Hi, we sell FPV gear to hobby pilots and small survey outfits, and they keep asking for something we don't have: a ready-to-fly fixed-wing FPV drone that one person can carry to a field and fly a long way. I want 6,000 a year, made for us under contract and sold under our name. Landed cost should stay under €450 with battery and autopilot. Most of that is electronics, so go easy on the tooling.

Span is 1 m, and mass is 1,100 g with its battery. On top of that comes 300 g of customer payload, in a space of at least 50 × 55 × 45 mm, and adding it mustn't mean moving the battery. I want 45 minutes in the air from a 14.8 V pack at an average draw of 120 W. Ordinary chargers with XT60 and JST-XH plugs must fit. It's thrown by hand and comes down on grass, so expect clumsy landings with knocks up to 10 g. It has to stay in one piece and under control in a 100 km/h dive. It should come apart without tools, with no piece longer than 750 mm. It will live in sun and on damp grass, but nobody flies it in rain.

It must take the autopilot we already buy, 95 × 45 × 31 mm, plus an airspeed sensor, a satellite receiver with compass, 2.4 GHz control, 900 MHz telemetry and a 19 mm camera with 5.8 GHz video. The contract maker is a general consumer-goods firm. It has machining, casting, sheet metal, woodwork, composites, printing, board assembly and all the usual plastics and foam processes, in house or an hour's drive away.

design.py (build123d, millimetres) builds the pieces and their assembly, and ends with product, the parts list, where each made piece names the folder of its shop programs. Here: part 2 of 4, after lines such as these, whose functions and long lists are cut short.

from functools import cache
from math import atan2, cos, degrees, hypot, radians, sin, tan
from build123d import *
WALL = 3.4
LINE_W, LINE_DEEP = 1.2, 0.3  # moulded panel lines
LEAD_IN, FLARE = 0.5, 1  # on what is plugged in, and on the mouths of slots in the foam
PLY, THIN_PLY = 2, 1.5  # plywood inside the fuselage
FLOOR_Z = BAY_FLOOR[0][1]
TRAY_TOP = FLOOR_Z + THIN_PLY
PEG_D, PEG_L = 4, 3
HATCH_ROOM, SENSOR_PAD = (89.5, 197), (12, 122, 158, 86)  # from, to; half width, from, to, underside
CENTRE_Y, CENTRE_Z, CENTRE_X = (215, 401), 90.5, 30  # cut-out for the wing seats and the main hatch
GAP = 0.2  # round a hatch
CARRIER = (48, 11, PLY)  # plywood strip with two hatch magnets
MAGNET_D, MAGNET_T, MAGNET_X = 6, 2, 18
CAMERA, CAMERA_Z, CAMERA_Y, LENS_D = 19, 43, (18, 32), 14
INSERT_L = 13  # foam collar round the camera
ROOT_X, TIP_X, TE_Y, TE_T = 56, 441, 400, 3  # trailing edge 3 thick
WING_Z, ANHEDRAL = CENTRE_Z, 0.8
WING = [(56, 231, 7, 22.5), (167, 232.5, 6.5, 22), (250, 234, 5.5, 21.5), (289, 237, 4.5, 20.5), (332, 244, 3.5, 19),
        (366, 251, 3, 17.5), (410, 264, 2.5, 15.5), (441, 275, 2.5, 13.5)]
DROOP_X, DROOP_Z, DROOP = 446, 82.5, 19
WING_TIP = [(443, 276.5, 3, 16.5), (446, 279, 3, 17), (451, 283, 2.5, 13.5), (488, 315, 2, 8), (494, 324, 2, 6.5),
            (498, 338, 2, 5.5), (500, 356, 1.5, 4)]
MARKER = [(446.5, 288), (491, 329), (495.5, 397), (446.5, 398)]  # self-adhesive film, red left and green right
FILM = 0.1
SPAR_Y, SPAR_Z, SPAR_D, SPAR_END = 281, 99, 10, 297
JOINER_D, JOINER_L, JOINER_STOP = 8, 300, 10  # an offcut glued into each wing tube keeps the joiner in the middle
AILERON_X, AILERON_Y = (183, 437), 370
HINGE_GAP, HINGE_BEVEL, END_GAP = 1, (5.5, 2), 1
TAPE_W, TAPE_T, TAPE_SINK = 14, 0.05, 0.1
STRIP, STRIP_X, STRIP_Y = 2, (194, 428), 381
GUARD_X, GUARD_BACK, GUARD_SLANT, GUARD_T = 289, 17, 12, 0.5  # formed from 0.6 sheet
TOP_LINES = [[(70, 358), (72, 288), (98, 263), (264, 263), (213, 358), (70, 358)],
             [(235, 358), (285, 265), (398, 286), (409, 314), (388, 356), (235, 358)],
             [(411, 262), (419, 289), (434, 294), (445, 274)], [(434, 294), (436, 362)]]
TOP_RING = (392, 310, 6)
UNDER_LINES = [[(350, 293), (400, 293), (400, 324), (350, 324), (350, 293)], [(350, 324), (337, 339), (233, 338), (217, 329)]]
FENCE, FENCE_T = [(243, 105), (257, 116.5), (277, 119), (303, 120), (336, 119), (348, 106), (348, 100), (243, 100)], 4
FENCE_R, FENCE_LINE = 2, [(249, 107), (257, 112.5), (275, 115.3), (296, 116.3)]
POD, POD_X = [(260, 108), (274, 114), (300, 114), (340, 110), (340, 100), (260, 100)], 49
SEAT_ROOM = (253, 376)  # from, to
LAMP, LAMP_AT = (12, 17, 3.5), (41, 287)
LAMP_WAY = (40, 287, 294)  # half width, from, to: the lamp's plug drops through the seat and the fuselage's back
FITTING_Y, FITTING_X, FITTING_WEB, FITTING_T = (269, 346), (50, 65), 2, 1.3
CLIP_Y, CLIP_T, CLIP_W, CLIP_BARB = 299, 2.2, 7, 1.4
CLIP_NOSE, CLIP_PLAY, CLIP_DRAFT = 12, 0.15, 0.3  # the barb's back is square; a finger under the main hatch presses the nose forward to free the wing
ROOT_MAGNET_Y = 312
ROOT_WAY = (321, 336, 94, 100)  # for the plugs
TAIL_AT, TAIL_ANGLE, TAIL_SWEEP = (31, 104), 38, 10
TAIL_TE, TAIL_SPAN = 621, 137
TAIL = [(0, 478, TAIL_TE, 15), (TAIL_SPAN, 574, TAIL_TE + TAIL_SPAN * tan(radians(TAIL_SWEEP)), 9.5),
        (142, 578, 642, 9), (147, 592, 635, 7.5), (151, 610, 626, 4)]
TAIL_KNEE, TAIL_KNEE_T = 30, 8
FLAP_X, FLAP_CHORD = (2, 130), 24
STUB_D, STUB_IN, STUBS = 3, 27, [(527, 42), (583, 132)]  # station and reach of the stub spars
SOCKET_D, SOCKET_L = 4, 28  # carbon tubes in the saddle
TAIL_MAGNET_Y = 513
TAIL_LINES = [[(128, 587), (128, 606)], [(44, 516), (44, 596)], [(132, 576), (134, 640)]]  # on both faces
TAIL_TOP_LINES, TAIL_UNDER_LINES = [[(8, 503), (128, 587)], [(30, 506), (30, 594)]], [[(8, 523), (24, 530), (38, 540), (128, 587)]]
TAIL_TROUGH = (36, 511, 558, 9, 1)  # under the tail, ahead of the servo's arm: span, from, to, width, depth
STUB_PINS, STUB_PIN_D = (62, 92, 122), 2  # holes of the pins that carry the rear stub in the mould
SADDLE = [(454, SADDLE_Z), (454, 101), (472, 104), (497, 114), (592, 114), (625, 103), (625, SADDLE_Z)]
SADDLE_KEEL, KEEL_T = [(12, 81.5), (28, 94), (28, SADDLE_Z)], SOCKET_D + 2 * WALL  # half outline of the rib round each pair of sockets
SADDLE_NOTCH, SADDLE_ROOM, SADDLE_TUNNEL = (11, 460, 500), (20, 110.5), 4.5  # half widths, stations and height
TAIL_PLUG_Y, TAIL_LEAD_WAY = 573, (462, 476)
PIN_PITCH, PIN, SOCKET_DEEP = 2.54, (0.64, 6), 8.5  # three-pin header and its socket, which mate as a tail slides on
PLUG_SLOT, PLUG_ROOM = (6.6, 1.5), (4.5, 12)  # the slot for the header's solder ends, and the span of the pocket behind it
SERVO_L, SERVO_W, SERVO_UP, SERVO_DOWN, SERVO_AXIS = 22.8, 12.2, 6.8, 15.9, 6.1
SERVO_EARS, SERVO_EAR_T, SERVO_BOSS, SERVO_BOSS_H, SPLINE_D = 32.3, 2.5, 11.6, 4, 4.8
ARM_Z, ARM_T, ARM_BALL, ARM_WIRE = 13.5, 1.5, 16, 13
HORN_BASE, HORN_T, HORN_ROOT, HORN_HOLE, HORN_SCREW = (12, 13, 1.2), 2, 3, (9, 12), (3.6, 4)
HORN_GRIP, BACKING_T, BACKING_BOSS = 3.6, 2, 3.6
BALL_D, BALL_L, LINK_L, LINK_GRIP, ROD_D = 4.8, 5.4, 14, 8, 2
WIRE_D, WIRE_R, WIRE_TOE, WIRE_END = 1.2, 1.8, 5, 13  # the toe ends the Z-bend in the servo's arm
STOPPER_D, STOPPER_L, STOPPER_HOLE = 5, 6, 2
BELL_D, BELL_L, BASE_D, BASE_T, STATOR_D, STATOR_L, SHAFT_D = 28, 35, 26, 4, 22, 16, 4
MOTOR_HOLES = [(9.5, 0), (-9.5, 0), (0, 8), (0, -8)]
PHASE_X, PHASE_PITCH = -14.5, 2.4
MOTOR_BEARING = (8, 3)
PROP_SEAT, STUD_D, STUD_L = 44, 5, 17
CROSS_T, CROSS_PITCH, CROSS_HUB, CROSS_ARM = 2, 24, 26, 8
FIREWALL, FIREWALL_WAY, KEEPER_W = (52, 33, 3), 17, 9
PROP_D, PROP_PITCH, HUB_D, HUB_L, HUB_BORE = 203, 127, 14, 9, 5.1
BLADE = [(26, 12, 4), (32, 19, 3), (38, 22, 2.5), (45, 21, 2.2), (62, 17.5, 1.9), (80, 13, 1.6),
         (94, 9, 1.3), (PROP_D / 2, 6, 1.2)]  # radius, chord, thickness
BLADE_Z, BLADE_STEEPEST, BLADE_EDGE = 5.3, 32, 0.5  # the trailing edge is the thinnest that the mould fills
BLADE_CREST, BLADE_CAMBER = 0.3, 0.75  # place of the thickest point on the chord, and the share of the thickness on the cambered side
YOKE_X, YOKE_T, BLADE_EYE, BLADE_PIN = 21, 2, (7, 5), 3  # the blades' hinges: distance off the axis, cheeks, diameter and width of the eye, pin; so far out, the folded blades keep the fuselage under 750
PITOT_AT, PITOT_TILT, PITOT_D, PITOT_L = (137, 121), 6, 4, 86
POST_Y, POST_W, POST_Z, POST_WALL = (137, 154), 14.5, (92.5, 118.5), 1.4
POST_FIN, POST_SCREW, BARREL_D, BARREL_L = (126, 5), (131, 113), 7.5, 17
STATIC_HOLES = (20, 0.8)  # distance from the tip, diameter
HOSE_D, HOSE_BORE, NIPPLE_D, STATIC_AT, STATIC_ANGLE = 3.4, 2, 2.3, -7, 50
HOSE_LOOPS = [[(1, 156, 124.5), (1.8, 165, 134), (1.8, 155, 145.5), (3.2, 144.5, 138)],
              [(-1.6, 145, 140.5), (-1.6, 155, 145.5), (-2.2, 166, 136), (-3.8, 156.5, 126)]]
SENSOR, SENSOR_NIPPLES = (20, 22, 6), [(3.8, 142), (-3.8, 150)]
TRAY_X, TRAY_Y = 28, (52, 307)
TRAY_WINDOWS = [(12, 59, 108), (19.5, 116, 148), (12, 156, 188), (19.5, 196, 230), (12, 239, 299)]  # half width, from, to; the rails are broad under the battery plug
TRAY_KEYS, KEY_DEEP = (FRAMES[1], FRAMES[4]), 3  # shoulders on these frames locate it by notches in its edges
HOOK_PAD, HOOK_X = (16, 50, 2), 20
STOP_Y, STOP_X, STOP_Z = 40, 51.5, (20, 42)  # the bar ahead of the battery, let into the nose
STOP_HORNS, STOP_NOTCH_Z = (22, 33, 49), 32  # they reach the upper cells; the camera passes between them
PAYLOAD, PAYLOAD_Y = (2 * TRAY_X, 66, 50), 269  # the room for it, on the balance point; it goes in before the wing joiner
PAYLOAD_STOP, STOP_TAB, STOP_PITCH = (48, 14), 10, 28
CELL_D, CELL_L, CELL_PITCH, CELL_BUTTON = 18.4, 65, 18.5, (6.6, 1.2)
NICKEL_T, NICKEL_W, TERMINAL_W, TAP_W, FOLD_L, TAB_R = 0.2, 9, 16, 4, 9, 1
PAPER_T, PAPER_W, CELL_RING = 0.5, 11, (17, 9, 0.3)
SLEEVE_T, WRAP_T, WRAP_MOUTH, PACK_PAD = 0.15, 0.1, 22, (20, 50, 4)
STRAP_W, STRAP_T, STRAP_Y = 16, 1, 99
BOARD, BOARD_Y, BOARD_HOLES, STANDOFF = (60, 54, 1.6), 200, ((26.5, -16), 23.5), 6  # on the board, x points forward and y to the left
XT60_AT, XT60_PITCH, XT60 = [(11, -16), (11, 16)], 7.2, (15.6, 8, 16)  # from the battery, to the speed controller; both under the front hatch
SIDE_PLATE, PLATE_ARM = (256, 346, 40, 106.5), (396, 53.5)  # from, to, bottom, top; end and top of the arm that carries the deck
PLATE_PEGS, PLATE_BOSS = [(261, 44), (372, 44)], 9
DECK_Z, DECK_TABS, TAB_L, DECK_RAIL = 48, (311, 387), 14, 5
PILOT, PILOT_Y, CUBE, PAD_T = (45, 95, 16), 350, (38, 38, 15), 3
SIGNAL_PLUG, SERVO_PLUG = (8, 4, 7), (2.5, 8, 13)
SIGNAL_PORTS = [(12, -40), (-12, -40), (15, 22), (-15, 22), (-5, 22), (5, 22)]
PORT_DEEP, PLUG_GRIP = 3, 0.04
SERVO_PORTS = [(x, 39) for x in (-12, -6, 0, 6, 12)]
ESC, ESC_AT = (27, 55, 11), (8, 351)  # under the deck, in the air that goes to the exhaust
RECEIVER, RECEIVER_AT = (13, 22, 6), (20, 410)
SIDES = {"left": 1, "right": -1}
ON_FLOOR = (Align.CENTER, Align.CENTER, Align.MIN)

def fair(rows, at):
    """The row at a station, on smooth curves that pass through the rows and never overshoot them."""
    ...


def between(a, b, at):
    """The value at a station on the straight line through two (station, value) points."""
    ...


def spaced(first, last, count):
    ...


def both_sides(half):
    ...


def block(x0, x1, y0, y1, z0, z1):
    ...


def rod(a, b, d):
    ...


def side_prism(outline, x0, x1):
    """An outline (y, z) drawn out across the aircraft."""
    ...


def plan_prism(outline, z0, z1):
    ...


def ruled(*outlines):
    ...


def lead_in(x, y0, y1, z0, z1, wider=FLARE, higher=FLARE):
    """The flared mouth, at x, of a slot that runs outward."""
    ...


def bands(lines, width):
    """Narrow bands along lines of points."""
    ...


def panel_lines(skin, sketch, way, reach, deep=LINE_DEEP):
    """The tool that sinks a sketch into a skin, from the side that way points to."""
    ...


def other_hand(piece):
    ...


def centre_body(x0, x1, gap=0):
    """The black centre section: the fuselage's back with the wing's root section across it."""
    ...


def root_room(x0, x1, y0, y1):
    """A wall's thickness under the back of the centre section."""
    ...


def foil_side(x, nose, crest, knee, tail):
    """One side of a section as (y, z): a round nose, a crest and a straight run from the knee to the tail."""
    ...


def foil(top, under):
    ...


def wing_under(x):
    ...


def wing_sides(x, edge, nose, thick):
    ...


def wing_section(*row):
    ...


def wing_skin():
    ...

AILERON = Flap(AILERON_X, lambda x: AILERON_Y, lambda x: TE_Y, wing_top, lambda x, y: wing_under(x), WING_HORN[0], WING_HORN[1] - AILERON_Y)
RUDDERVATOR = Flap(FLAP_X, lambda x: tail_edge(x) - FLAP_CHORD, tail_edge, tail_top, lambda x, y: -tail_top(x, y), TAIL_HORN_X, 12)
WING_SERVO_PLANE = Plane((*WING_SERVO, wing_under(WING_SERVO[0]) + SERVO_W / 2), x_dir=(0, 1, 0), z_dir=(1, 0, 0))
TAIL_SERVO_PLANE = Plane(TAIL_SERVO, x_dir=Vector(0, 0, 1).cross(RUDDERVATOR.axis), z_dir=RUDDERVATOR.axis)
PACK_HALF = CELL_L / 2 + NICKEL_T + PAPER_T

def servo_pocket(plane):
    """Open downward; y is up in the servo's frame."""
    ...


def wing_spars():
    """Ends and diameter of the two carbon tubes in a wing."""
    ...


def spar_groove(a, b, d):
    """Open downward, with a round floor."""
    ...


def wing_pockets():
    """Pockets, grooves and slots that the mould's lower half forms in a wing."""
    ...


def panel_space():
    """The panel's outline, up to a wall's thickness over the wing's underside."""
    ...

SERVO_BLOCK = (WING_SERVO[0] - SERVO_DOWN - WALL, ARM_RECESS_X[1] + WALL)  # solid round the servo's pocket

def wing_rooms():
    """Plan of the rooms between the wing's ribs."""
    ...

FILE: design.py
@cache
def make_left_wing():
    skin = wing_skin()
    with BuildSketch() as top_lines:
        add(bands(TOP_LINES, LINE_W))
        with Locations(TOP_RING[:2]):
            Circle(TOP_RING[2] + LINE_W / 2)
            Circle(TOP_RING[2] - LINE_W / 2, mode=Mode.SUBTRACT)
    with BuildPart() as wing:
        add(skin)
        add(panel_lines(skin, Pos(0, 0, WING_Z - 1) * top_lines.sketch, (0, 0, 1), 30), mode=Mode.SUBTRACT)
        add(Solid.make_loft([wing_section(*row) for row in (WING[-1], *WING_TIP)], ruled=True))  # drooped tip
        add([AILERON.cut_out(END_GAP), AILERON.tape_seat() & block(AILERON_X[0] - END_GAP, AILERON_X[1] + END_GAP, 0, 500, 0, 130)], mode=Mode.SUBTRACT)
        add(block(ROOT_X - 1, ROOT_X + FITTING_WEB, *FITTING_Y, 80, 130), mode=Mode.SUBTRACT)
        add(panel_space(), mode=Mode.SUBTRACT)
        add([Solid.extrude(Pos(0, 0, 70) * room, (0, 0, 60)) & Pos(0, 0, -WALL) * skin for room in wing_rooms().faces()], mode=Mode.SUBTRACT)
        add(wing_pockets(), mode=Mode.SUBTRACT)
        add([spar_groove(*spar) for spar in wing_spars()], mode=Mode.SUBTRACT)
    return wing.part


@cache
def make_left_wing_panel():
    skin = wing_skin()
    with BuildPart() as panel:
        add(skin & panel_space())
        add(block(SERVO_BLOCK[0], SPAR_END, SPAR_Y - SPAR_D / 2, SPAR_Y + SPAR_D / 2, wing_under(SERVO_BLOCK[0]) + 1, SPAR_Z - 3))  # cradle for the tube
        add(rod(*wing_spars()[0]), mode=Mode.SUBTRACT)
        add(panel_lines(skin, Pos(0, 0, WING_Z - 1.5) * bands(UNDER_LINES, LINE_W), (0, 0, -1), 15), mode=Mode.SUBTRACT)
        add(block(ROOT_X - 1, ROOT_X + FITTING_WEB, *FITTING_Y, 80, 130), mode=Mode.SUBTRACT)
        add(wing_pockets(), mode=Mode.SUBTRACT)
    return panel.part


def make_right_wing_panel():
    return other_hand(make_left_wing_panel())


@cache
def make_right_wing():
    return other_hand(make_left_wing())


def strip_place(side):
    x = sum(STRIP_X) / 2
    return Pos(side * x, STRIP_Y, wing_under(x)) * Rot(0, side * ANHEDRAL, 0)


def make_aileron(side):
    half = (STRIP_X[1] - STRIP_X[0]) / 2
    with BuildPart() as aileron:
        add(AILERON.body() if side > 0 else AILERON.body().mirror(Plane.YZ))
        add(strip_place(side) * block(-half, half, -STRIP / 2, STRIP / 2, -1, STRIP), mode=Mode.SUBTRACT)
        add(AILERON.horn_seat(side), mode=Mode.SUBTRACT)
    return aileron.part


@cache
def make_left_aileron():
    return make_aileron(1)


@cache
def make_right_aileron():
    return make_aileron(-1)


def hinge_tape(flap):
    with BuildPart() as tape:
        with BuildSketch():
            Rectangle(round(flap.length) - 3, TAPE_W - 0.4)
        extrude(amount=TAPE_T)
    return tape.part


def make_aileron_hinge():
    return hinge_tape(AILERON)


def make_tail_hinge():
    return hinge_tape(RUDDERVATOR)


def guard_section(x, inner, outer):
    """A band round the wing's nose, from so far to so far off the foam."""
    top, under = (side[0] for side in wing_sides(*fair(WING, x)))
    spots = [(e.position_at(t, PositionMode.PARAMETER), e.tangent_at(t, PositionMode.PARAMETER) * way)
             for e, way, ts in ((under, -1, (0.95, 0.75, 0.55, 0.35, 0.17)), (top, 1, (0, 0.08, 0.18, 0.3, 0.45, 0.6))) for t in ts]
    lines = [Edge.make_spline([p + Vector(0, -d.Z, d.Y) * off for p, d in spots]) for off in (inner, outer)]
    return Wire([lines[0], Edge.make_line(lines[0] @ 1, lines[1] @ 1), lines[1], Edge.make_line(lines[1] @ 0, lines[0] @ 0)])


def guard_outline():
    back = WING[0][1] + GUARD_BACK
    return [(ROOT_X + 0.5, 200), (GUARD_X + 3, 200), (GUARD_X - 1, fair(WING, GUARD_X)[1] + 3), (GUARD_X - GUARD_SLANT, back), (ROOT_X + 0.5, back)]


@cache
def make_left_guard():
    with BuildPart() as guard:
        add(Solid.make_loft([guard_section(x, 0, GUARD_T) for x in spaced(ROOT_X, GUARD_X + 6, 8)]))
        add(plan_prism(guard_outline(), 70, 130), mode=Mode.INTERSECT)
    return guard.part


def make_right_guard():
    return other_hand(make_left_guard())


def marker_place(side):
    return Pos(side * DROOP_X, 0, DROOP_Z) * Rot(0, side * DROOP, 0) * Pos(0, 0, -FILM)


def make_marker(side):
    with BuildPart() as film:
        with BuildSketch() as outline:
            Polygon(*[(side * (x - DROOP_X) / cos(radians(DROOP)), y) for x, y in MARKER][::side], align=None)
            fillet(outline.vertices(), 1)
        extrude(amount=FILM)
    return film.part


def make_left_marker():
    return make_marker(1)


def make_right_marker():
    return make_marker(-1)


def side_plate_outline():
    (y0, y1, low, high), (end, arm) = SIDE_PLATE, PLATE_ARM
    return [(y0, low), (end, low), (end, arm), (y1, arm), (y1, high - 5), (y1 - 30, high), (y0 + 14, high), (y0, high - 5)]


def clip_way():
    """The slot that the wing's clip passes, with room for it to bend: from, to, bottom, top."""
    return CLIP_Y - CLIP_T - CLIP_BARB - 0.5, CLIP_Y, SPAR_Z - CLIP_W / 2 - 0.3, SPAR_Z + CLIP_W / 2 + 0.3


def fence():
    with BuildPart() as ridge:
        with BuildSketch(Plane.YZ.offset(CENTRE_X)) as outline:
            Polygon(*FENCE[::-1], align=None)
            fillet(outline.vertices().sort_by(Axis.Y)[2:], 6)
        extrude(amount=FENCE_T)
        fillet(ridge.edges().group_by(Axis.X)[-1].sort_by(Axis.Z)[1:], FENCE_R)
        extrude(Plane.YZ.offset(CENTRE_X + FENCE_T) * bands([FENCE_LINE], LINE_W), amount=LINE_DEEP, dir=(-1, 0, 0), mode=Mode.SUBTRACT)
    return ridge.part


def lamp_way():
    return block(CENTRE_X - 1, LAMP_AT[0] + 3, *LAMP_WAY[1:], CENTRE_Z - 5, POD[1][1])


def seat_room():
    return root_room(CENTRE_X - 1, ROOT_X - MAGNET_T - WALL, *SEAT_ROOM) - block(0, 70, 0, 700, 0, CENTRE_Z + WALL)


@cache
def make_left_wing_seat():
    y0, y1, low, high = clip_way()
    with BuildPart() as seat:
        add(centre_body(CENTRE_X, ROOT_X))
        add(fence())
        add(side_prism(POD, CENTRE_X, POD_X))
        add([seat_room(), side_prism(side_plate_outline(), CENTRE_X - 1, CENTRE_X + THIN_PLY), lamp_way()], mode=Mode.SUBTRACT)
        add([rod((0, SPAR_Y, SPAR_Z), (70, SPAR_Y, SPAR_Z), JOINER_D + 0.2), block(0, 70, y0, y1 + CLIP_BARB + 0.2, low, high), block(0, 70, *ROOT_WAY),
             rod((ROOT_X - MAGNET_T, ROOT_MAGNET_Y, SPAR_Z), (70, ROOT_MAGNET_Y, SPAR_Z), MAGNET_D)], mode=Mode.SUBTRACT)
    return seat.part


@cache
def make_right_wing_seat():
    return other_hand(make_left_wing_seat())


def root_top(y):
    """Height of the wing's back at the root."""
    spots = [e @ (k / 40) for e in wing_sides(*WING[0])[0] for k in range(41)]
    a, b = next((a, b) for a, b in zip(spots, spots[1:]) if a.Y <= y < b.Y)
    return between((a.Y, a.Z), (b.Y, b.Z), y)


def fitting_jaw(x, height, way, y0, y1, taper):
    """Section of one jaw of the root fitting; way is 1 on top and -1 underneath."""
    lines = [Edge.make_spline([(x, y, height(y) + way * up) for y in spaced(y0, y1, 7)]) for up in (taper, FITTING_T - taper)]
    return Wire([lines[0], Edge.make_line(lines[0] @ 1, lines[1] @ 1), lines[1], Edge.make_line(lines[1] @ 0, lines[0] @ 0)])


def clip_section(x, thinner, proud):
    front, rear, half = CLIP_Y - CLIP_T + thinner, CLIP_Y + proud, CLIP_W / 2 - CLIP_DRAFT - thinner
    return [(x, front, SPAR_Z - half), (x, rear, SPAR_Z - half), (x, rear, SPAR_Z + half), (x, front, SPAR_Z + half)]


def clip_window():
    """The mould reaches the barb through it: from, to, bottom, top."""
    return CLIP_Y - CLIP_DRAFT, CLIP_Y + 4, SPAR_Z - CLIP_W / 2 - 0.5, SPAR_Z + CLIP_W / 2 + 0.5


@cache
def make_left_root_fitting():
    """Its jaws grip the wing and the seat, and so carry the twist; its clip catches behind the side plate."""
    (y0, y1), x0, x1 = FITTING_Y, ROOT_X, ROOT_X + FITTING_WEB
    with BuildPart() as fitting:
        with BuildSketch(Plane.YZ.offset(x0)):
            with BuildLine():
                top = Spline([(y, root_top(y) + FITTING_T) for y in spaced(y0, y1, 7)])
                Polyline(top @ 1, (y1, WING_Z - FITTING_T), (y0, WING_Z - FITTING_T), top @ 0)
            make_face()
            with Locations((SPAR_Y, SPAR_Z)):
                Circle(JOINER_D / 2 + 0.1, mode=Mode.SUBTRACT)
            with Locations((ROOT_MAGNET_Y, SPAR_Z)):
                Circle(MAGNET_D / 2 + 0.03, mode=Mode.SUBTRACT)
        extrude(amount=FITTING_WEB, dir=(1, 0, 0))
        add([block(0, 70, *ROOT_WAY), block(0, 70, *clip_window())], mode=Mode.SUBTRACT)
        for height, way in ((root_top, 1), (lambda y: WING_Z, -1)):
            add(Solid.make_loft([fitting_jaw(x1, height, way, y0, y1, 0), fitting_jaw(FITTING_X[1], height, way, y0 + 7, y1 - 8, 0.12)], ruled=True))
            add(Solid.make_loft([fitting_jaw(x0, height, way, y0, y1, 0), fitting_jaw(FITTING_X[0] - 2 * (way < 0), height, way, y0 + 1, y1 - 1, 0.12)], ruled=True))
        add(ruled(clip_section(x0, -CLIP_DRAFT, -CLIP_DRAFT), clip_section(CENTRE_X - CLIP_PLAY, 0, 0)))  # arm
        add(ruled(clip_section(CENTRE_X - CLIP_PLAY, 0, CLIP_BARB), clip_section(CENTRE_X - CLIP_NOSE, 0.15, -0.4)))  # barb and nose
    return fitting.part


def make_right_root_fitting():
    return other_hand(make_left_root_fitting())


# ======== Tail

def tail_place(side):
    return Pos(side * TAIL_AT[0], 0, TAIL_AT[1]) * Rot(0, -side * TAIL_ANGLE, 0)


def tail_section(x, edge, rear, thick):
    knee = (rear - TAIL_KNEE, TAIL_KNEE_T / 2) if x <= TAIL_SPAN else (rear - 0.4 * (rear - edge), (TE_T + 0.75 * (thick - TE_T)) / 2)
    crest = edge + 0.55 * (knee[0] - edge)
    return foil(*(foil_side(x, (edge, 0), (crest, way * thick / 2), (knee[0], way * knee[1]), (rear, way * TE_T / 2)) for way in (1, -1)))


def tail_stubs():
    return [((-STUB_IN, y, 0), (reach, y, 0), STUB_D) for y, reach in STUBS]


def plug_seat():
    """The plug is let into a tail's root and glued all round; the shoulder round the slot takes the push of mating."""
    outline = lambda wide, high: (TAIL_PLUG_Y - wide / 2, TAIL_PLUG_Y + wide / 2, -high / 2, high / 2)
    body = outline(3 * PIN_PITCH, PIN_PITCH)
    return [lead_in(LEAD_IN - FLARE, *body), block(-1, PIN_PITCH, *body), block(-1, PLUG_ROOM[0], *outline(*PLUG_SLOT))]


def plug_pocket():
    """For the servo's lead, open downward. The lead is drawn out through the plug's seat to be soldered, and its slack is folded in here."""
    return block(*PLUG_ROOM, TAIL_PLUG_Y - 3.5 * PIN_PITCH, TAIL_PLUG_Y + 1.5 * PIN_PITCH, -12, PIN_PITCH / 2)


@cache
def tail_body():
    skin = Solid.make_loft([tail_section(*row) for row in TAIL], ruled=True)
    span, y0, y1, wide, deep = TAIL_TROUGH
    with BuildSketch() as trough:
        with Locations((span, (y0 + y1) / 2)):
            SlotOverall(y1 - y0, wide, rotation=90)
    with BuildPart() as tail:
        add(skin)
        for way, lines in ((1, TAIL_TOP_LINES), (-1, TAIL_UNDER_LINES)):
            add(panel_lines(skin, Pos(0, 0, way) * bands(TAIL_LINES + lines, LINE_W), (0, 0, way), 12), mode=Mode.SUBTRACT)
        add(panel_lines(skin, Pos(0, 0, -1) * trough.sketch, (0, 0, -1), 12, deep), mode=Mode.SUBTRACT)
        add([rod(*tail_stubs()[1]), *(rod((x, STUBS[1][0], -12), (x, STUBS[1][0], 0), STUB_PIN_D) for x in STUB_PINS)], mode=Mode.SUBTRACT)
        add([RUDDERVATOR.cut_out(FLAP_X[0] + 1), RUDDERVATOR.tape_seat() & block(-1, FLAP_X[1] + END_GAP, 0, 700, 0, 20)], mode=Mode.SUBTRACT)
        add([*servo_pocket(TAIL_SERVO_PLANE), *plug_seat(), plug_pocket(), rod((-1, TAIL_MAGNET_Y, 0), (MAGNET_T, TAIL_MAGNET_Y, 0), MAGNET_D)], mode=Mode.SUBTRACT)
    return tail.part


@cache
def make_left_tail():
    with BuildPart() as tail:
        add(tail_body())
        add(rod(*tail_stubs()[0]), mode=Mode.SUBTRACT)
    return tail.part


@cache
def make_right_tail():
    return other_hand(make_left_tail())


def make_ruddervator(side):
    with BuildPart() as flap:
        add(RUDDERVATOR.body() if side > 0 else RUDDERVATOR.body().mirror(Plane.YZ))
        add(RUDDERVATOR.horn_seat(side), mode=Mode.SUBTRACT)
    return flap.part


@cache
def make_left_ruddervator():
    return make_ruddervator(1)


@cache
def make_right_ruddervator():
    return make_ruddervator(-1)


def socket_bed(side):
    """The slot for a tail's socket and its lead, open downward; its roof slopes with the tail."""
    mouth, back = ((tail_place(1) * Pos(x, 0, PIN_PITCH / 2)).position for x in (1, -SOCKET_DEEP))
    outline = [(mouth.X, mouth.Z), (back.X, back.Z), (back.X, back.Z + 2), (SADDLE_TUNNEL, back.Z + 2), (SADDLE_TUNNEL, 70), (50, 70), (50, mouth.Z)]
    return Solid.extrude(Face(Wire.make_polygon([(side * x, TAIL_PLUG_Y - 1.5 * PIN_PITCH, z) for x, z in outline])), (0, 3 * PIN_PITCH, 0))


def saddle_rooms():
    """The notch and the tunnel for the tails' leads, the beds of their sockets, and the rooms between the ribs."""
    (half, y0, y1), (wide, high), ((front, _), (rear, _)) = SADDLE_NOTCH, SADDLE_ROOM, STUBS
    vault = [(SADDLE_KEEL[-1][0], 70), (SADDLE_KEEL[-1][0], TAIL_AT[1] - 2), (wide + 1, high)]
    cheek = [(SADDLE[2][0], 70), (SADDLE[2][0], SADDLE[2][1] - WALL - 0.4), (SADDLE[3][0], high - 0.4), (y1 + WALL, high - 0.4), (y1 + WALL, 70)]
    return [block(-half, half, y0, y1, 70, 130), block(-half, half, y0, y1 + WALL, 70, high - 2),
            block(-SADDLE_TUNNEL, SADDLE_TUNNEL, y0, TAIL_PLUG_Y, 70, high - 2), socket_bed(1), socket_bed(-1),
            block(-wide, wide, y1 + WALL, front - KEEL_T / 2, 70, high), block(-wide, wide, front + KEEL_T / 2, rear - KEEL_T / 2, 70, high),
            Solid.extrude(Face(Wire.make_polygon([(x, front + KEEL_T / 2, z) for x, z in both_sides(vault)])), (0, TAIL_PLUG_Y - 1.5 * PIN_PITCH - WALL - front - KEEL_T / 2, 0)),
            *(side_prism(cheek, *sorted((side * (half + WALL), side * (wide + 1)))) for side in SIDES.values()),
            side_prism([(rear + KEEL_T / 2, 70), (rear + KEEL_T / 2, high), (SADDLE[4][0], high - 0.3), (618, SADDLE[5][1] - 1.4), (618, 70)], -wide, wide)]


def saddle_body():
    with BuildPart() as saddle:
        add(side_prism(SADDLE, -40, 40))
        add([tail_place(side) * block(*sorted((0, side * 40)), 400, 700, -30, 30) for side in (1, -1)], mode=Mode.SUBTRACT)
        for y, _ in STUBS:
            with BuildSketch(Plane.XZ.offset(-y)):
                Polygon(*both_sides(SADDLE_KEEL), align=None)
            extrude(amount=KEEL_T / 2, both=True)
        add(saddle_rooms(), mode=Mode.SUBTRACT)
        add([tail_place(side) * rod((side, TAIL_MAGNET_Y, 0), (-side * MAGNET_T, TAIL_MAGNET_Y, 0), MAGNET_D) for side in (1, -1)], mode=Mode.SUBTRACT)
    return saddle.part


@cache
def make_tail_saddle():
    with BuildPart() as saddle:
        add(saddle_body())
        add([tail_place(side) * rod((side, y, 0), (-side * SOCKET_L, y, 0), SOCKET_D) for side in (1, -1) for y, _ in STUBS], mode=Mode.SUBTRACT)
    return saddle.part


# ======== Propeller

def blade_stations():
    """Each station's frame (x along the chord, z along the blade), chord and thickness."""
    stations = []
    for radius in spaced(BLADE[0][0], BLADE[-1][0], 13):
        _, chord, thick = fair(BLADE, radius)
        pitch = min(degrees(atan2(PROP_PITCH, 6.283 * radius)), BLADE_STEEPEST)
        stations.append((Plane((radius, 0, BLADE_Z), x_dir=(0, cos(radians(pitch)), -sin(radians(pitch))), z_dir=(1, 0, 0)), chord, thick))
    return stations


@cache
def blade():
    sections = []
    for plane, chord, thick in blade_stations():
        c, crest = chord / 2, chord * (0.5 - BLADE_CREST)
        at = lambda along, up: plane.origin + plane.x_dir * along + Vector(0, 0, up / plane.y_dir.Z)
        back, face = ([Edge.make_bezier(at(c, 0), at(c, 0.5 * high), at(0.6 * c + 0.4 * crest, high), at(crest, high)),  # round nose
                       Edge.make_bezier(at(crest, high), at(-0.2 * c, high), at(-0.7 * c, 0.6 * high + 0.4 * edge), at(-c, edge))]
                      for high, edge in ((-BLADE_CAMBER * thick, -BLADE_EDGE / 2), ((1 - BLADE_CAMBER) * thick, BLADE_EDGE / 2)))
        sections.append(foil(back, face))
    return Solid.make_loft(sections)


def make_propeller():
    """A bought folding one, drawn with its blades out, as they run; each folds back on a pin in the yoke."""
    (eye, wide), gap = BLADE_EYE, BLADE_EYE[1] + GAP
    arm = [blade(), rod((YOKE_X, -wide / 2, BLADE_Z), (YOKE_X, wide / 2, BLADE_Z), eye),
           block(YOKE_X, BLADE[1][0], 0.3 - wide / 2, wide / 2 - 0.3, BLADE_Z - 3, BLADE_Z + 1.5)]  # blade, eye and neck
    with BuildPart() as propeller:
        with BuildSketch(Plane.XZ):
            with Locations((0, BLADE_Z)):
                SlotCenterToCenter(2 * YOKE_X, eye)
        extrude(amount=gap / 2 + YOKE_T, both=True)
        add([block(*sorted((way * HUB_D, way * 2 * YOKE_X)), -gap / 2, gap / 2, -1, 2 * HUB_L) for way in (1, -1)], mode=Mode.SUBTRACT)
        add([rod((0, 0, 0), (0, 0, HUB_L), HUB_D),
             *(rod((way * YOKE_X, -gap / 2 - YOKE_T / 2, BLADE_Z), (way * YOKE_X, gap / 2 + YOKE_T / 2, BLADE_Z), BLADE_PIN) for way in (1, -1))])
        add([*arm, *(Rot(0, 0, 180) * piece for piece in arm)])
        add(rod((0, 0, -1), (0, 0, HUB_L + 1), HUB_BORE), mode=Mode.SUBTRACT)
    return propeller.part


# ======== Horns and pushrods

def make_horn():
    (wide, long, thick), (y, z) = HORN_BASE, HORN_HOLE
    with BuildPart() as horn:
        add(ruled(*([(x, -long / 2 + d, d), (x, long / 2 - d, d), (x, long / 2 - d, thick - d), (x, -long / 2 + d, thick - d)]
                    for x, d in ((-wide / 2, 0.06), (0, 0), (wide / 2, 0.06)))))
        with BuildSketch(Plane.YZ):
            Polygon((1 - long / 2, thick / 2), (long / 2 - 1, thick / 2), (y + 2.3, z - 1.3), (y - 1.9, z + 1.8), align=None)
            with Locations(HORN_HOLE):
                Circle(2.7)
                Circle(ROD_D / 2 + 0.05, mode=Mode.SUBTRACT)
        extrude(amount=HORN_ROOT / 2, both=True)
        with BuildSketch(Plane.XZ):  # it tapers from the root to the eye
            Polygon((HORN_ROOT / 2, thick), (HORN_ROOT, thick), (HORN_ROOT, z + 4), (HORN_T / 2, z + 4), (HORN_T / 2, z - 3.2), align=None)
            mirror(about=Plane.YZ)
        extrude(amount=long, both=True, mode=Mode.SUBTRACT)
        with BuildSketch(Plane.XY.offset(-1)):
            for way in (1, -1):
                with Locations((way * (HORN_SCREW[0] + 2), -way * HORN_SCREW[1])):
                    SlotCenterToCenter(4, 1.9)
        extrude(amount=thick + 1, mode=Mode.SUBTRACT)
    return horn.part


def make_horn_backing():
    """Its two bosses pass through the foam, so that the screws clamp on solid nylon."""
    screws = [(way * HORN_SCREW[0], -way * HORN_SCREW[1]) for way in (1, -1)]
    with BuildPart() as plate:
        with BuildSketch():
            RectangleRounded(*HORN_BASE[:2], 1)
        extrude(amount=BACKING_T)
        with BuildSketch(Plane.XY.offset(BACKING_T)):
            with Locations(*screws):
                Circle(BACKING_BOSS / 2)
        extrude(amount=HORN_GRIP, taper=1)
        with Locations(*[(*at, BACKING_T + HORN_GRIP) for at in screws]):
            Hole(0.68)
    return plate.part


def on_side(v, side):
    return Vector(side * v.X, v.Y, v.Z)


class Linkage:
    """Servo, arm, pushrod and horn of one surface, in the aircraft's frame."""

    def __init__(self, flap, servo, panel, side, arm):
        point = lambda v: (panel * Pos(on_side(v, side))).position
        way = lambda v: point(v) - point(Vector())
        self.side, self.out, self.down = side, way(servo.z_dir), way(-servo.y_dir)
        self.centre = point(servo.origin)
        self.case = Plane(self.centre, x_dir=way(servo.x_dir), z_dir=self.out).location
        self.output = Plane(self.centre, x_dir=self.down, z_dir=self.out).location
        self.arm = self.centre + self.down * arm + self.out * (ARM_Z + ARM_T)  # on the arm's outer face
        self.horn = panel * flap.horn_plane(side).location
        self.eye = (self.horn * Pos(0, *HORN_HOLE)).position
        self.pin = (self.horn * Pos(side, *HORN_HOLE)).position - self.eye
        self.hinge, self.axis = point((flap.a + flap.b) / 2), way(flap.axis)
        tape = flap.tape_plane()
        self.tape = Plane(point(tape.origin), x_dir=way(tape.x_dir), z_dir=way(tape.z_dir)).location
        self.up = way(tape.z_dir)
        self.balls = (self.arm + self.out * BALL_L / 2, self.eye + self.pin * (HORN_T + BALL_L) / 2)
        self.run = (self.balls[1] - self.balls[0]).normalized()
        self.barrel = self.eye + self.pin * (HORN_T / 2 + 0.1)  # the stopper's shoulder
        reach = self.barrel + self.pin * STOPPER_HOLE - self.arm
        self.offset = reach.dot(self.out)
        self.square = reach - self.out * self.offset

    def along(self, at, z_dir):
        return Plane(at, x_dir=self.square - z_dir * self.square.dot(z_dir), z_dir=z_dir).location

    def socket(self, end):
        run = self.run * (1, -1)[end]
        return Plane(self.balls[end], x_dir=run, z_dir=self.out - run * self.out.dot(run)).location

    def wire(self):
        return Plane(self.arm, x_dir=self.out, z_dir=self.out.cross(self.square)).location


WING_LINKS = [Linkage(AILERON, WING_SERVO_PLANE, Pos(), side, ARM_BALL) for side in SIDES.values()]
TAIL_LINKS = [Linkage(RUDDERVATOR, TAIL_SERVO_PLANE, tail_place(side), side, ARM_WIRE) for side in SIDES.values()]
LINKS = WING_LINKS + TAIL_LINKS
ROD_L = round((WING_LINKS[0].balls[1] - WING_LINKS[0].balls[0]).length - 2 * (LINK_L - LINK_GRIP + 1))
ROD_THREAD = LINK_GRIP + 1


def make_aileron_pushrod():
    with BuildPart() as pushrod:
        Cylinder(ROD_D / 2, ROD_L, align=ON_FLOOR)  # M2 at both ends
    return pushrod.part


def tail_wire_corners():
    link, inner, outer = TAIL_LINKS[0], -ARM_T - WIRE_R, WIRE_R
    run = link.square.length
    return [(inner, -WIRE_TOE), (inner, 0), (outer, 0), (link.offset, run - WIRE_END / 2), (link.offset, run + WIRE_END / 2)]


def make_tail_pushrod():
    with BuildPart() as pushrod:
        with BuildLine() as path:
            FilletPolyline(*tail_wire_corners(), radius=WIRE_R)
        with BuildSketch(Plane(tail_wire_corners()[0], z_dir=(0, 1, 0))):
            Circle(WIRE_D / 2)
        sweep(path=path.line)
    return pushrod.part


# ======== Motor mount and plywood

def cross_holes():
    return [(x * CROSS_PITCH / 2, y * CROSS_PITCH / 2) for x in (1, -1) for y in (1, -1)]


def make_motor_cross():
    with BuildPart() as cross:
        with BuildSketch():
            Circle(CROSS_HUB / 2)
            for turn in (45, -45):
                SlotCenterToCenter(CROSS_PITCH * 2 ** 0.5, CROSS_ARM, rotation=turn)
            Circle(3.5, mode=Mode.SUBTRACT)
            with Locations(*MOTOR_HOLES, *cross_holes()):  # M3 on the motor's 16 x 19 cross
                Circle(1.6, mode=Mode.SUBTRACT)
        extrude(amount=CROSS_T)
    return cross.part


def make_firewall():
    with BuildPart() as wall:
        with BuildSketch():
            RectangleRounded(*FIREWALL[:2], 1.5)
            RectangleRounded(2 * FIREWALL_WAY, 8, 1.5, mode=Mode.SUBTRACT)  # screw heads, phase leads and air
            SlotOverall(23, 6.5, rotation=90, mode=Mode.SUBTRACT)
            with Locations(*cross_holes()):
                Circle(1.6, mode=Mode.SUBTRACT)
        extrude(amount=FIREWALL[2])
    return wall.part


def make_nut_keeper():
    """Glued to the firewall, it keeps two lock nuts from turning."""
    with BuildPart() as keeper:
        with BuildSketch():
            Rectangle(2 * FIREWALL_WAY, KEEPER_W)
            with GridLocations(CROSS_PITCH, 0, 2, 1):
                RegularPolygon(2.8, 6, major_radius=False, mode=Mode.SUBTRACT)  # M3, 5.5 across flats
        extrude(amount=PLY)
    return keeper.part


def board_holes():
    return [(x, way * BOARD_HOLES[1]) for x in BOARD_HOLES[0] for way in (1, -1)]


def board_spot(x, y):
    """Where a point of the power board lies in the fuselage."""
    return y, BOARD_Y - x


def payload_stops():
    return [PAYLOAD_Y + way * (PAYLOAD[1] + THIN_PLY) / 2 for way in (-1, 1)]

def make_battery_tray():
    """A ladder that lies on the frames, and carries battery, power board and payload. Its face grain runs along the rails."""
    with BuildPart() as tray:
        with BuildSketch():
            with Locations((0, sum(TRAY_Y) / 2)):
                RectangleRounded(2 * TRAY_X, TRAY_Y[1] - TRAY_Y[0], 3)
            for half, y0, y1 in TRAY_WINDOWS:
                with Locations((0, (y0 + y1) / 2)):
                    RectangleRounded(2 * half, y1 - y0, 4, mode=Mode.SUBTRACT)
            for y in TRAY_KEYS:
                notch = [(TRAY_X - KEY_DEEP, WALL / 2), (TRAY_X - FLARE, WALL / 2), (TRAY_X + FLARE, WALL / 2 + 2 * FLARE)]
                for side in SIDES.values():
                    Polygon(*[(side * x, y + dy) for x, dy in (*((x, -dy) for x, dy in notch), *reversed(notch))][::side], align=None, mode=Mode.SUBTRACT)
            with Locations(*[(0, y) for y in payload_stops()]):
                with GridLocations(STOP_PITCH, 0, 2, 1):
                    Rectangle(STOP_TAB + GAP, THIN_PLY + GAP, mode=Mode.SUBTRACT)
            with Locations(*[board_spot(*hole) for hole in board_holes()]):
                Circle(1.1, mode=Mode.SUBTRACT)
        extrude(amount=THIN_PLY)
    return tray.part


def make_battery_stop():
    """In its own plane: y is the height."""
    (low, high), (inner, outer, top) = STOP_Z, STOP_HORNS
    with BuildPart() as stop:
        with BuildSketch() as outline:
            Polygon(*both_sides([(STOP_X, low), (STOP_X, high), (outer, high), (outer, top), (inner, top), (inner, STOP_NOTCH_Z)]), align=None)
            fillet(outline.vertices(), 1.5)
        extrude(amount=PLY)
    return stop.part


def make_payload_stop():
    with BuildPart() as stop:
        with BuildSketch() as outline:
            Rectangle(*PAYLOAD_STOP, align=(Align.CENTER, Align.MIN))
            fillet(outline.vertices().group_by(Axis.Y)[-1], 3)
            with GridLocations(STOP_PITCH, 0, 2, 1):
                Rectangle(STOP_TAB, 2 * THIN_PLY)
        extrude(amount=THIN_PLY)
    return stop.part


def make_side_plate():
    """In its own plane: x is the station, y the height."""
    def window(y0, y1, z0, z1):
        with Locations(((y0 + y1) / 2, (z0 + z1) / 2)):
            Rectangle(y1 - y0, z1 - z0, mode=Mode.SUBTRACT)

    with BuildPart() as plate:
        with BuildSketch():
            Polygon(*side_plate_outline(), align=None)
            with Locations((SPAR_Y, SPAR_Z)):
                Circle(JOINER_D / 2 + 0.1, mode=Mode.SUBTRACT)
            with Locations(*PLATE_PEGS):
                Circle(PEG_D / 2, mode=Mode.SUBTRACT)
            with Locations((sum(SIDE_PLATE[:2]) / 2, (PLATE_ARM[1] + CENTRE_Z - WALL) / 2)):
                RectangleRounded(SIDE_PLATE[1] - SIDE_PLATE[0] - 16, CENTRE_Z - WALL - PLATE_ARM[1], 6, mode=Mode.SUBTRACT)
            window(*clip_way())
            window(*ROOT_WAY)
            for y in DECK_TABS:
                window(y - TAB_L / 2 - 0.1, y + TAB_L / 2 + 0.1, DECK_Z - 0.1, DECK_Z + THIN_PLY + 0.1)
        extrude(amount=THIN_PLY)
    return plate.part


def make_autopilot_deck():
    """A frame, through which the speed controller goes in; behind it is the receiver's shelf."""
    (front, rear), (x, y) = DECK_TABS, RECEIVER_AT
    with BuildPart() as deck:
        with BuildSketch():
            with Locations((0, (front + rear) / 2)):
                Rectangle(2 * CENTRE_X, rear - front)
                RectangleRounded(2 * (CENTRE_X - DECK_RAIL), rear - front - TAB_L, 3, mode=Mode.SUBTRACT)
            with Locations(*[(0, tab) for tab in DECK_TABS]):
                Rectangle(2 * (CENTRE_X + THIN_PLY), TAB_L)
            with Locations((x, rear)):
                RectangleRounded(RECEIVER[0], y + RECEIVER[1] / 2 - rear, 2, align=(Align.CENTER, Align.MIN))
        extrude(amount=THIN_PLY)
    return deck.part


def make_magnet_carrier():
    with BuildPart() as carrier:
        with BuildSketch():
            RectangleRounded(*CARRIER[:2], 1)
            with GridLocations(2 * MAGNET_X, 0, 2, 1):
                Circle(MAGNET_D / 2 + 0.05, mode=Mode.SUBTRACT)
        extrude(amount=CARRIER[2])
    return carrier.part


def make_camera_insert():
    with BuildPart() as insert:
        with BuildSketch():
            Rectangle(CAMERA + 2 * WALL, CAMERA + 2 * WALL)
            Rectangle(CAMERA, CAMERA, mode=Mode.SUBTRACT)
        extrude(amount=INSERT_L)
    return insert.part


def make_autopilot_pad():
    with BuildPart() as pad:
        with BuildSketch():
            Rectangle(PILOT[0] - 3, TAB_L)
        extrude(amount=PAD_T)
    return pad.part


def make_power_board():
    with BuildPart() as board:
        with BuildSketch():
            Rectangle(*BOARD[:2])
            with Locations(*board_holes()):
                Circle(1.1, mode=Mode.SUBTRACT)
            with Locations(*XT60_AT):
                with GridLocations(XT60_PITCH, 0, 2, 1):
                    Circle(4.5 / 2, mode=Mode.SUBTRACT)  # XT60 pins
        extrude(amount=BOARD[2])
    return board.part


# ======== Battery, four cells in series and two in parallel

PACK_L, PACK_H = 3 * CELL_PITCH + CELL_D, CELL_PITCH + CELL_D
PACK_SKIN, HOOK_TOP = SLEEVE_T + WRAP_T, TRAY_TOP + HOOK_PAD[2]
PACK_Y, PACK_Z = STOP_Y + PLY + PACK_SKIN + PACK_L / 2, HOOK_TOP + PACK_SKIN + PACK_H / 2  # against its stop, which puts the balance point 44 behind the wing's leading edge
PACK_TOP = PACK_Z + PACK_H / 2 + SLEEVE_T
FOLD_Y = PACK_H / 2 + SLEEVE_T + PAPER_T  # the strips' tabs are folded over the pack, onto paper, and the leads are soldered to them
FOLD_START = FOLD_Y - NICKEL_T


def folded_tab(wide):
    with BuildPart() as tab:
        with BuildSketch(Plane.YZ):
            with BuildLine():
                inner = CenterArc((FOLD_START, -NICKEL_T), NICKEL_T, 90, -90)
                outer = CenterArc((FOLD_START, -NICKEL_T), 2 * NICKEL_T, 90, -90)
                Polyline(inner @ 1, (FOLD_Y, -FOLD_L), (FOLD_Y + NICKEL_T, -FOLD_L), outer @ 1)
                Line(inner @ 0, outer @ 0)
            make_face()
        extrude(amount=wide / 2, both=True)
        fillet(tab.edges().filter_by(Axis.Y).group_by(Axis.Z)[0], TAB_R)
    return tab.part


def flat_bridge(top):
    with BuildPart() as bridge:
        with BuildSketch():
            RectangleRounded(CELL_PITCH + NICKEL_W, CELL_PITCH + NICKEL_W, 2)
            Circle(4, mode=Mode.SUBTRACT)
            with Locations((0, (CELL_PITCH / 2 + top) / 2)):
                Rectangle(TAP_W, top - CELL_PITCH / 2)  # for balancing
        extrude(amount=NICKEL_T)
    return bridge.part


def flat_terminal(top):
    low = -(CELL_PITCH + NICKEL_W) / 2
    with BuildPart() as terminal:
        with BuildSketch() as outline:
            with Locations((0, (low + top) / 2)):
                Rectangle(TERMINAL_W, top - low)
            fillet(outline.vertices().group_by(Axis.Y)[0], 3)
        extrude(amount=NICKEL_T)
    return terminal.part


def make_cell_bridge():
    with BuildPart() as bridge:
        add([flat_bridge(FOLD_START), folded_tab(TAP_W)])
    return bridge.part


def make_cell_terminal():
    with BuildPart() as terminal:
        add([flat_terminal(FOLD_START), folded_tab(TERMINAL_W)])
    return terminal.part


def pack_outline(more=0):
    """The sleeved cells from the side, with the pad and the leads on top."""
    with BuildSketch() as outline:
        with Locations((0, PACK_PAD[2] / 2)):
            Rectangle(PACK_L + 2 * (SLEEVE_T + more), PACK_H + PACK_PAD[2] + 2 * (SLEEVE_T + more))
        low, high = outline.vertices().group_by(Axis.Y)
        fillet(low, CELL_D / 2 + SLEEVE_T + more)
        fillet(high, 1 + more)
    return outline.sketch


def make_pack_insulator():
    with BuildPart() as paper:
        extrude(pack_outline(), amount=PAPER_T)
    return paper.part


def make_tab_insulator():
    return bar(PAPER_W, PACK_L, PAPER_T)


def make_pack_pad():
    """It takes the strap's pull off the solder joints."""
    return bar(*PACK_PAD)


def make_pack_sleeve():
    with BuildPart() as sleeve:
        with BuildSketch():
            RectangleRounded(PACK_L + 2 * SLEEVE_T, PACK_H + 2 * SLEEVE_T, CELL_D / 2 + SLEEVE_T)
            RectangleRounded(PACK_L, PACK_H, CELL_D / 2, mode=Mode.SUBTRACT)
        extrude(amount=CELL_L / 2, both=True)
    return sleeve.part


def make_pack_wrap():
    """Shrunk on last, across the first sleeve: it covers strips, tabs and joints, and the leads leave by its rear mouth."""
    with BuildPart() as wrap:
        extrude(pack_outline(WRAP_T), amount=PACK_HALF + WRAP_T, both=True)
        extrude(pack_outline(), amount=PACK_HALF, both=True, mode=Mode.SUBTRACT)
        add(block(-PACK_L, PACK_L, -CELL_PITCH / 2, PACK_H / 2 + SLEEVE_T + PACK_PAD[2], -WRAP_MOUTH, WRAP_MOUTH), mode=Mode.SUBTRACT)
    return wrap.part


def strap(half, top):
    """Round the tray and what lies on it."""
    with BuildPart() as loop:
        with BuildSketch(Plane.XZ) as section:
            inside = Polygon(*both_sides([(TRAY_X, FLOOR_Z), *([(half, HOOK_TOP)] if half > TRAY_X else []), (half, top)]), align=None)
            offset(amount=STRAP_T)
            add(inside, mode=Mode.SUBTRACT)
        extrude(section.sketch, amount=STRAP_W / 2, both=True)
    return loop.part


def make_battery_strap():
    return strap(PACK_HALF + WRAP_T, PACK_TOP + PACK_PAD[2] + WRAP_T)


def make_payload_strap():
    return strap(TRAY_X, HOOK_TOP + PAYLOAD[2])


def pack_place(x, y=0, z=0, way=1):
    """A flat piece on the pack, with its z along the cells."""
    return Plane((x, PACK_Y + y, PACK_Z + z), x_dir=(0, way, 0), z_dir=(way, 0, 0)).location


# ======== Pitot mast

PITOT_PLACE = Pos(0, *PITOT_AT) * Rot(PITOT_TILT, 0, 0)
STATIC_WAY = Vector(0, cos(radians(STATIC_ANGLE)), sin(radians(STATIC_ANGLE)))
SENSOR_Z = SENSOR_PAD[3]


def make_pitot_post():
    low, (fin_y, fin_w) = POST_Z[0] - 3, POST_FIN
    with BuildPart() as post:
        with BuildSketch(Plane.XY.offset(low)):
            with Locations((0, sum(POST_Y) / 2)):
                RectangleRounded(POST_W, POST_Y[1] - POST_Y[0], 2.5)
                RectangleRounded(POST_W - 2 * POST_WALL, POST_Y[1] - POST_Y[0] - 2 * POST_WALL, 1, mode=Mode.SUBTRACT)
        extrude(amount=POST_Z[1] - low)
        add(block(-fin_w / 2, fin_w / 2, fin_y, POST_Y[0], low, POST_Z[1]))
        add(PITOT_PLACE * rod((0, -BARREL_L, 0), (0, 0, 0), BARREL_D))
        add([PITOT_PLACE * rod((0, -BARREL_L - 1, 0), (0, 5, 0), PITOT_D + 0.04),
             PITOT_PLACE * block(-NIPPLE_D / 2 - 0.2, NIPPLE_D / 2 + 0.2, STATIC_AT - 1.5, 1, 0, 6),  # clocks the tube by its side port
             block(-0.4, 0.4, fin_y - 10, POST_Y[0] - 1, POST_SCREW[1] - 8, PITOT_AT[1] - 1.5),  # slit of the clamp
             rod((-5, *POST_SCREW), (5, *POST_SCREW), 2.2)], mode=Mode.SUBTRACT)
    return post.part


def make_pitot_tube():
    side = Vector(0, STATIC_AT, 0)
    with BuildPart() as pitot:
        with BuildSketch():
            Polygon((0.5, -PITOT_L), (0.9, -PITOT_L), (PITOT_D / 2, 5 - PITOT_L), (PITOT_D / 2, 0), (NIPPLE_D / 2, 0), (NIPPLE_D / 2, 7), (0.5, 7), align=None)
        revolve(axis=Axis.Y)
        add(rod(side + STATIC_WAY * 1.9, side + STATIC_WAY * 14, NIPPLE_D))
        add(rod(side + STATIC_WAY * 3.5, side + STATIC_WAY * 15, 1), mode=Mode.SUBTRACT)
        add([Rot(0, turn, 0) * rod((1.2, STATIC_HOLES[0] - PITOT_L, 0), (PITOT_D, STATIC_HOLES[0] - PITOT_L, 0), STATIC_HOLES[1]) for turn in range(45, 360, 90)], mode=Mode.SUBTRACT)
    return pitot.part


def hose(start, way, loop, nipple):
    start, way = (PITOT_PLACE * Pos(start)).position, (Rot(PITOT_TILT, 0, 0) * Pos(way)).position
    with BuildPart() as tube:
        with BuildLine() as path:
            Line(start, start + way * 6)
            Spline(start + way * 6, *loop, (*nipple, POST_Z[1] - 3), tangents=(way, (0, 0, -1)))
            Line((*nipple, POST_Z[1] - 3), (*nipple, SENSOR_Z + 1))
        with BuildSketch(Plane(start, z_dir=way)):
            Circle(HOSE_D / 2)
            Circle(HOSE_BORE / 2, mode=Mode.SUBTRACT)
        sweep(path=path.line)
    return tube.part


def make_pitot_hose():
    return hose(Vector(0, 1.5, 0), Vector(0, 1, 0), HOSE_LOOPS[0], SENSOR_NIPPLES[0])


def make_static_hose():
    return hose(Vector(0, STATIC_AT, 0) + STATIC_WAY * 8.5, STATIC_WAY, HOSE_LOOPS[1], SENSOR_NIPPLES[1])


def make_hose_tie():
    with BuildPart() as tie:
        with BuildSketch(Plane.XZ):
            SlotOverall(2 * HOSE_D + 2, HOSE_D + 2)
            with Locations((0, -HOSE_D / 2 - 2.5)):
                Rectangle(4.5, 4)
            SlotOverall(2 * HOSE_D, HOSE_D, mode=Mode.SUBTRACT)
        extrude(amount=1.25, both=True)
    return tie.part


def make_airspeed_sensor():
    with BuildPart() as sensor:
        with Locations((0, sum(POST_Y) / 2, -SENSOR[2])):
            Box(*SENSOR, align=ON_FLOOR)
        with BuildSketch():
            with Locations(*SENSOR_NIPPLES):
                Circle(NIPPLE_D / 2)
                Circle(0.5, mode=Mode.SUBTRACT)
        extrude(amount=7)
    return sensor.part


# ======== Bought units

def make_servo_case():
    middle = SERVO_AXIS - SERVO_L / 2
    with BuildPart() as case:
        with BuildSketch(Plane.XY.offset(-SERVO_DOWN)):
            with Locations((middle, 0)):
                RectangleRounded(SERVO_L, SERVO_W, 0.6)
        extrude(amount=SERVO_DOWN + SERVO_UP)
        with BuildSketch():
            with Locations((middle, 0)):
                RectangleRounded(SERVO_EARS, SERVO_W, 1)
                with GridLocations((SERVO_EARS + SERVO_L) / 2, 0, 2, 1):
                    Circle(1, mode=Mode.SUBTRACT)
        extrude(amount=SERVO_EAR_T)
        with BuildSketch(Plane.XY.offset(SERVO_UP)):  # covers of the output gear and the one before it
            Circle(SERVO_BOSS / 2)
            with Locations((-SERVO_BOSS / 2 - 1, 0)):
                Circle(2.8)
        extrude(amount=SERVO_BOSS_H)
        with Locations((0, 0, SERVO_UP + SERVO_BOSS_H)):
            Hole(SPLINE_D / 2 + 0.04, 5)
    return case.part


def make_servo_output():
    top = SERVO_UP + SERVO_BOSS_H
    with BuildPart() as output:
        add([rod((0, 0, top - 4.9), (0, 0, ARM_Z), SPLINE_D), rod((0, 0, top + 0.2), (0, 0, ARM_Z + ARM_T), SPLINE_D + 2.4),
             rod((0, 0, ARM_Z), (0, 0, ARM_Z + ARM_T + 1), 3.6)])
        with BuildSketch(Plane.XY.offset(ARM_Z)):
            Polygon((0, -3), (ARM_BALL, -2.3), (ARM_BALL, 2.3), (0, 3), align=None)
            with Locations((ARM_BALL, 0)):
                Circle(2.3)
                Circle(ROD_D / 2 + 0.03, mode=Mode.SUBTRACT)
            with Locations((ARM_WIRE, 0), (ARM_WIRE - 3, 0)):
                Circle(WIRE_D / 2 + 0.04, mode=Mode.SUBTRACT)
        extrude(amount=ARM_T)
    return output.part


def make_link_ball():
    with BuildPart() as ball:
        Sphere(BALL_D / 2)
        Cylinder(1.45, BALL_L)
        Cylinder(ROD_D / 2 + 0.03, BALL_L, mode=Mode.SUBTRACT)
    return ball.part


def make_link_socket():
    with BuildPart() as socket:
        Cylinder(3.3, 2.6)
        add([block(2, 5, -1.5, 1.5, -1.2, 1.2), rod((4.5, 0, 0), (LINK_L, 0, 0), 4)])
        Sphere(BALL_D / 2 + 0.04, mode=Mode.SUBTRACT)
        add(rod((LINK_L - LINK_GRIP, 0, 0), (LINK_L, 0, 0), ROD_D), mode=Mode.SUBTRACT)
    return socket.part


def make_linkage_stopper():
    with BuildPart() as stopper:
        Cylinder(STOPPER_D / 2, STOPPER_L, align=ON_FLOOR)
        add(rod((0, 0, -HORN_T - 2.8), (0, 0, 0), ROD_D))
        add([rod((-5, 0, STOPPER_HOLE), (5, 0, STOPPER_HOLE), WIRE_D + 0.06), rod((0, 0, STOPPER_HOLE), (0, 0, STOPPER_L), 3)], mode=Mode.SUBTRACT)
    return stopper.part


TUBE_TOP = BASE_T + STATOR_L + 8  # the motor's bearing tube


def make_motor_base():
    bearing_d, bearing_w = MOTOR_BEARING
    with BuildPart() as base:
        with BuildSketch():
            Circle(BASE_D / 2)
            with Locations((PHASE_X + 1, 0)):
                Rectangle(5, 3.5 * PHASE_PITCH)  # where the leads leave
            with Locations(*MOTOR_HOLES):
                Circle(1.5, mode=Mode.SUBTRACT)
        extrude(amount=BASE_T)
        Cylinder(bearing_d / 2 + 1, TUBE_TOP, align=ON_FLOOR)
        add([rod((0, 0, 0), (0, 0, TUBE_TOP), bearing_d - 1.5), rod((0, 0, 0), (0, 0, bearing_w + 1.5), bearing_d),
             rod((0, 0, TUBE_TOP - bearing_w), (0, 0, TUBE_TOP), bearing_d)], mode=Mode.SUBTRACT)
    return base.part


def make_motor_stator():
    with BuildPart() as stator:
        for d, long in ((STATOR_D, STATOR_L), (STATOR_D - 2, STATOR_L + 6)):  # laminations, and the coils that stand out of them
            with BuildSketch():
                Circle(d / 2)
                Circle(MOTOR_BEARING[0] / 2 + 1, mode=Mode.SUBTRACT)
                with PolarLocations(STATOR_D / 2 - 1, 12):
                    Rectangle(6, 0.9, mode=Mode.SUBTRACT)
            extrude(amount=long / 2, both=True)
    return stator.part


def make_motor_bearing():
    with BuildPart() as bearing:
        with BuildSketch():
            Circle(MOTOR_BEARING[0] / 2)
            Circle(SHAFT_D / 2 + 0.02, mode=Mode.SUBTRACT)
        extrude(amount=MOTOR_BEARING[1])
    return bearing.part


def make_motor_bell():
    """With its magnets, shaft, circlip and bolted propeller adapter."""
    r, s, roof = BELL_D / 2, SHAFT_D / 2, BELL_L - 5
    with BuildPart() as bell:
        with BuildSketch(Plane.XZ):
            Polygon((0, 0.2), (s + 1, 0.2), (s + 1, 1.4), (s, 1.4), (s, TUBE_TOP + 0.1), (s + 0.8, TUBE_TOP + 0.1), (4, roof + 2), (r - 3, roof + 2), (r - 1, roof),
                    (r - 1, BASE_T + 0.5), (r, BASE_T + 0.5), (r, roof + 2), (r - 3, BELL_L), (9, BELL_L), (9, BELL_L + 2), (3.5, BELL_L + 2.5),
                    (3.5, PROP_SEAT - 2), (6.5, PROP_SEAT - 1.2), (6.5, PROP_SEAT), (STUD_D / 2, PROP_SEAT), (STUD_D / 2, PROP_SEAT + STUD_L - 0.5),
                    (STUD_D / 2 - 0.5, PROP_SEAT + STUD_L), (0, PROP_SEAT + STUD_L), align=None)
        revolve(axis=Axis.Z)
        with BuildSketch(Plane.XY.offset(BASE_T + 5)):
            with PolarLocations(STATOR_D / 2 + 1.3, 14):
                Rectangle(2, 4.2)
        extrude(amount=STATOR_L)
        with BuildSketch(Plane.XY.offset(BELL_L + 1)):
            with PolarLocations(6.7, 4, 45):
                Circle(1.8)
        extrude(amount=3.2)
        with BuildSketch(Plane.XY.offset(roof + 0.5)):
            with PolarLocations(r - 1.8, 6, 15):
                RectangleRounded(5, 5.5, 1)  # air windows
        extrude(amount=5, mode=Mode.SUBTRACT)
    return bell.part


def make_autopilot():
    with BuildPart() as pilot:
        with BuildSketch():
            RectangleRounded(*PILOT[:2], 3)
        extrude(amount=PILOT[2])
        with BuildSketch(Plane.XY.offset(PILOT[2])):
            with Locations((0, -8)):
                RectangleRounded(*CUBE[:2], 3)
        extrude(amount=CUBE[2])
        for ports, plug in ((SIGNAL_PORTS, SIGNAL_PLUG), (SERVO_PORTS, SERVO_PLUG)):
            with Locations(*[(x, y, PILOT[2] - PORT_DEEP) for x, y in ports]):
                add(keyed_plug((plug[0] - PLUG_GRIP, plug[1] - PLUG_GRIP, plug[2])), mode=Mode.SUBTRACT)
    return pilot.part


def keyed_plug(size):
    wide, long, high = size
    with BuildPart() as plug:
        with BuildSketch() as outline:
            Rectangle(wide, long)
            chamfer(outline.vertices().group_by(Axis.Y)[0], 0.7)
        extrude(amount=high)
    return plug.part


def xt60_outline(inset):
    with BuildSketch() as outline:
        Rectangle(XT60[0] - 2 * inset, XT60[1] - 2 * inset)
        chamfer(outline.vertices().group_by(Axis.X)[0], 2.5 - inset / 2)
    return outline.sketch


def make_xt60_male():
    with BuildPart() as male:
        extrude(xt60_outline(0), amount=XT60[2])
        extrude(Pos(0, 0, XT60[2] / 2) * xt60_outline(1), amount=XT60[2], mode=Mode.SUBTRACT)
    return male.part


def make_xt60_female():
    with BuildPart() as female:
        extrude(xt60_outline(0), amount=XT60[2] / 2)
        extrude(xt60_outline(1 - PLUG_GRIP / 2), amount=-XT60[2] / 2)
    return female.part


def header_pins(side):
    with BuildPart() as pins:
        with GridLocations(0, PIN_PITCH, 1, 3):
            Box(side, side, PIN[1], align=ON_FLOOR)
    return pins.part


def make_tail_plug():
    with BuildPart() as plug:
        Box(PIN_PITCH, 3 * PIN_PITCH, PIN_PITCH, align=(Align.CENTER, Align.CENTER, Align.MAX))
        add(header_pins(PIN[0]))
        chamfer(plug.edges().group_by(Axis.Z)[-1], 0.2)
    return plug.part


def make_tail_socket():
    with BuildPart() as socket:
        Box(PIN_PITCH, 3 * PIN_PITCH, SOCKET_DEEP, align=ON_FLOOR)
        add(header_pins(PIN[0] - PLUG_GRIP), mode=Mode.SUBTRACT)
        with BuildSketch():
            with GridLocations(0, PIN_PITCH, 1, 3):
                Rectangle(PIN[0] + 2 * LEAD_IN, PIN[0] + 2 * LEAD_IN)
        extrude(amount=LEAD_IN + 0.1, taper=45, mode=Mode.SUBTRACT)
    return socket.part


def cased(size, r=1.5):
    """An electronic unit in its sleeve or case."""
    with BuildPart() as unit:
        Box(*size, align=ON_FLOOR)
        fillet(unit.edges().filter_by(Axis.Y), r)
    return unit.part


def make_speed_controller():
    with BuildPart() as controller:
        add(cased(ESC, 3))
        with Locations((0, 4, ESC[2])):
            with GridLocations(4, 0, 5, 1):
                Box(1.5, 34, 2, align=ON_FLOOR)  # heat sink
    return controller.part
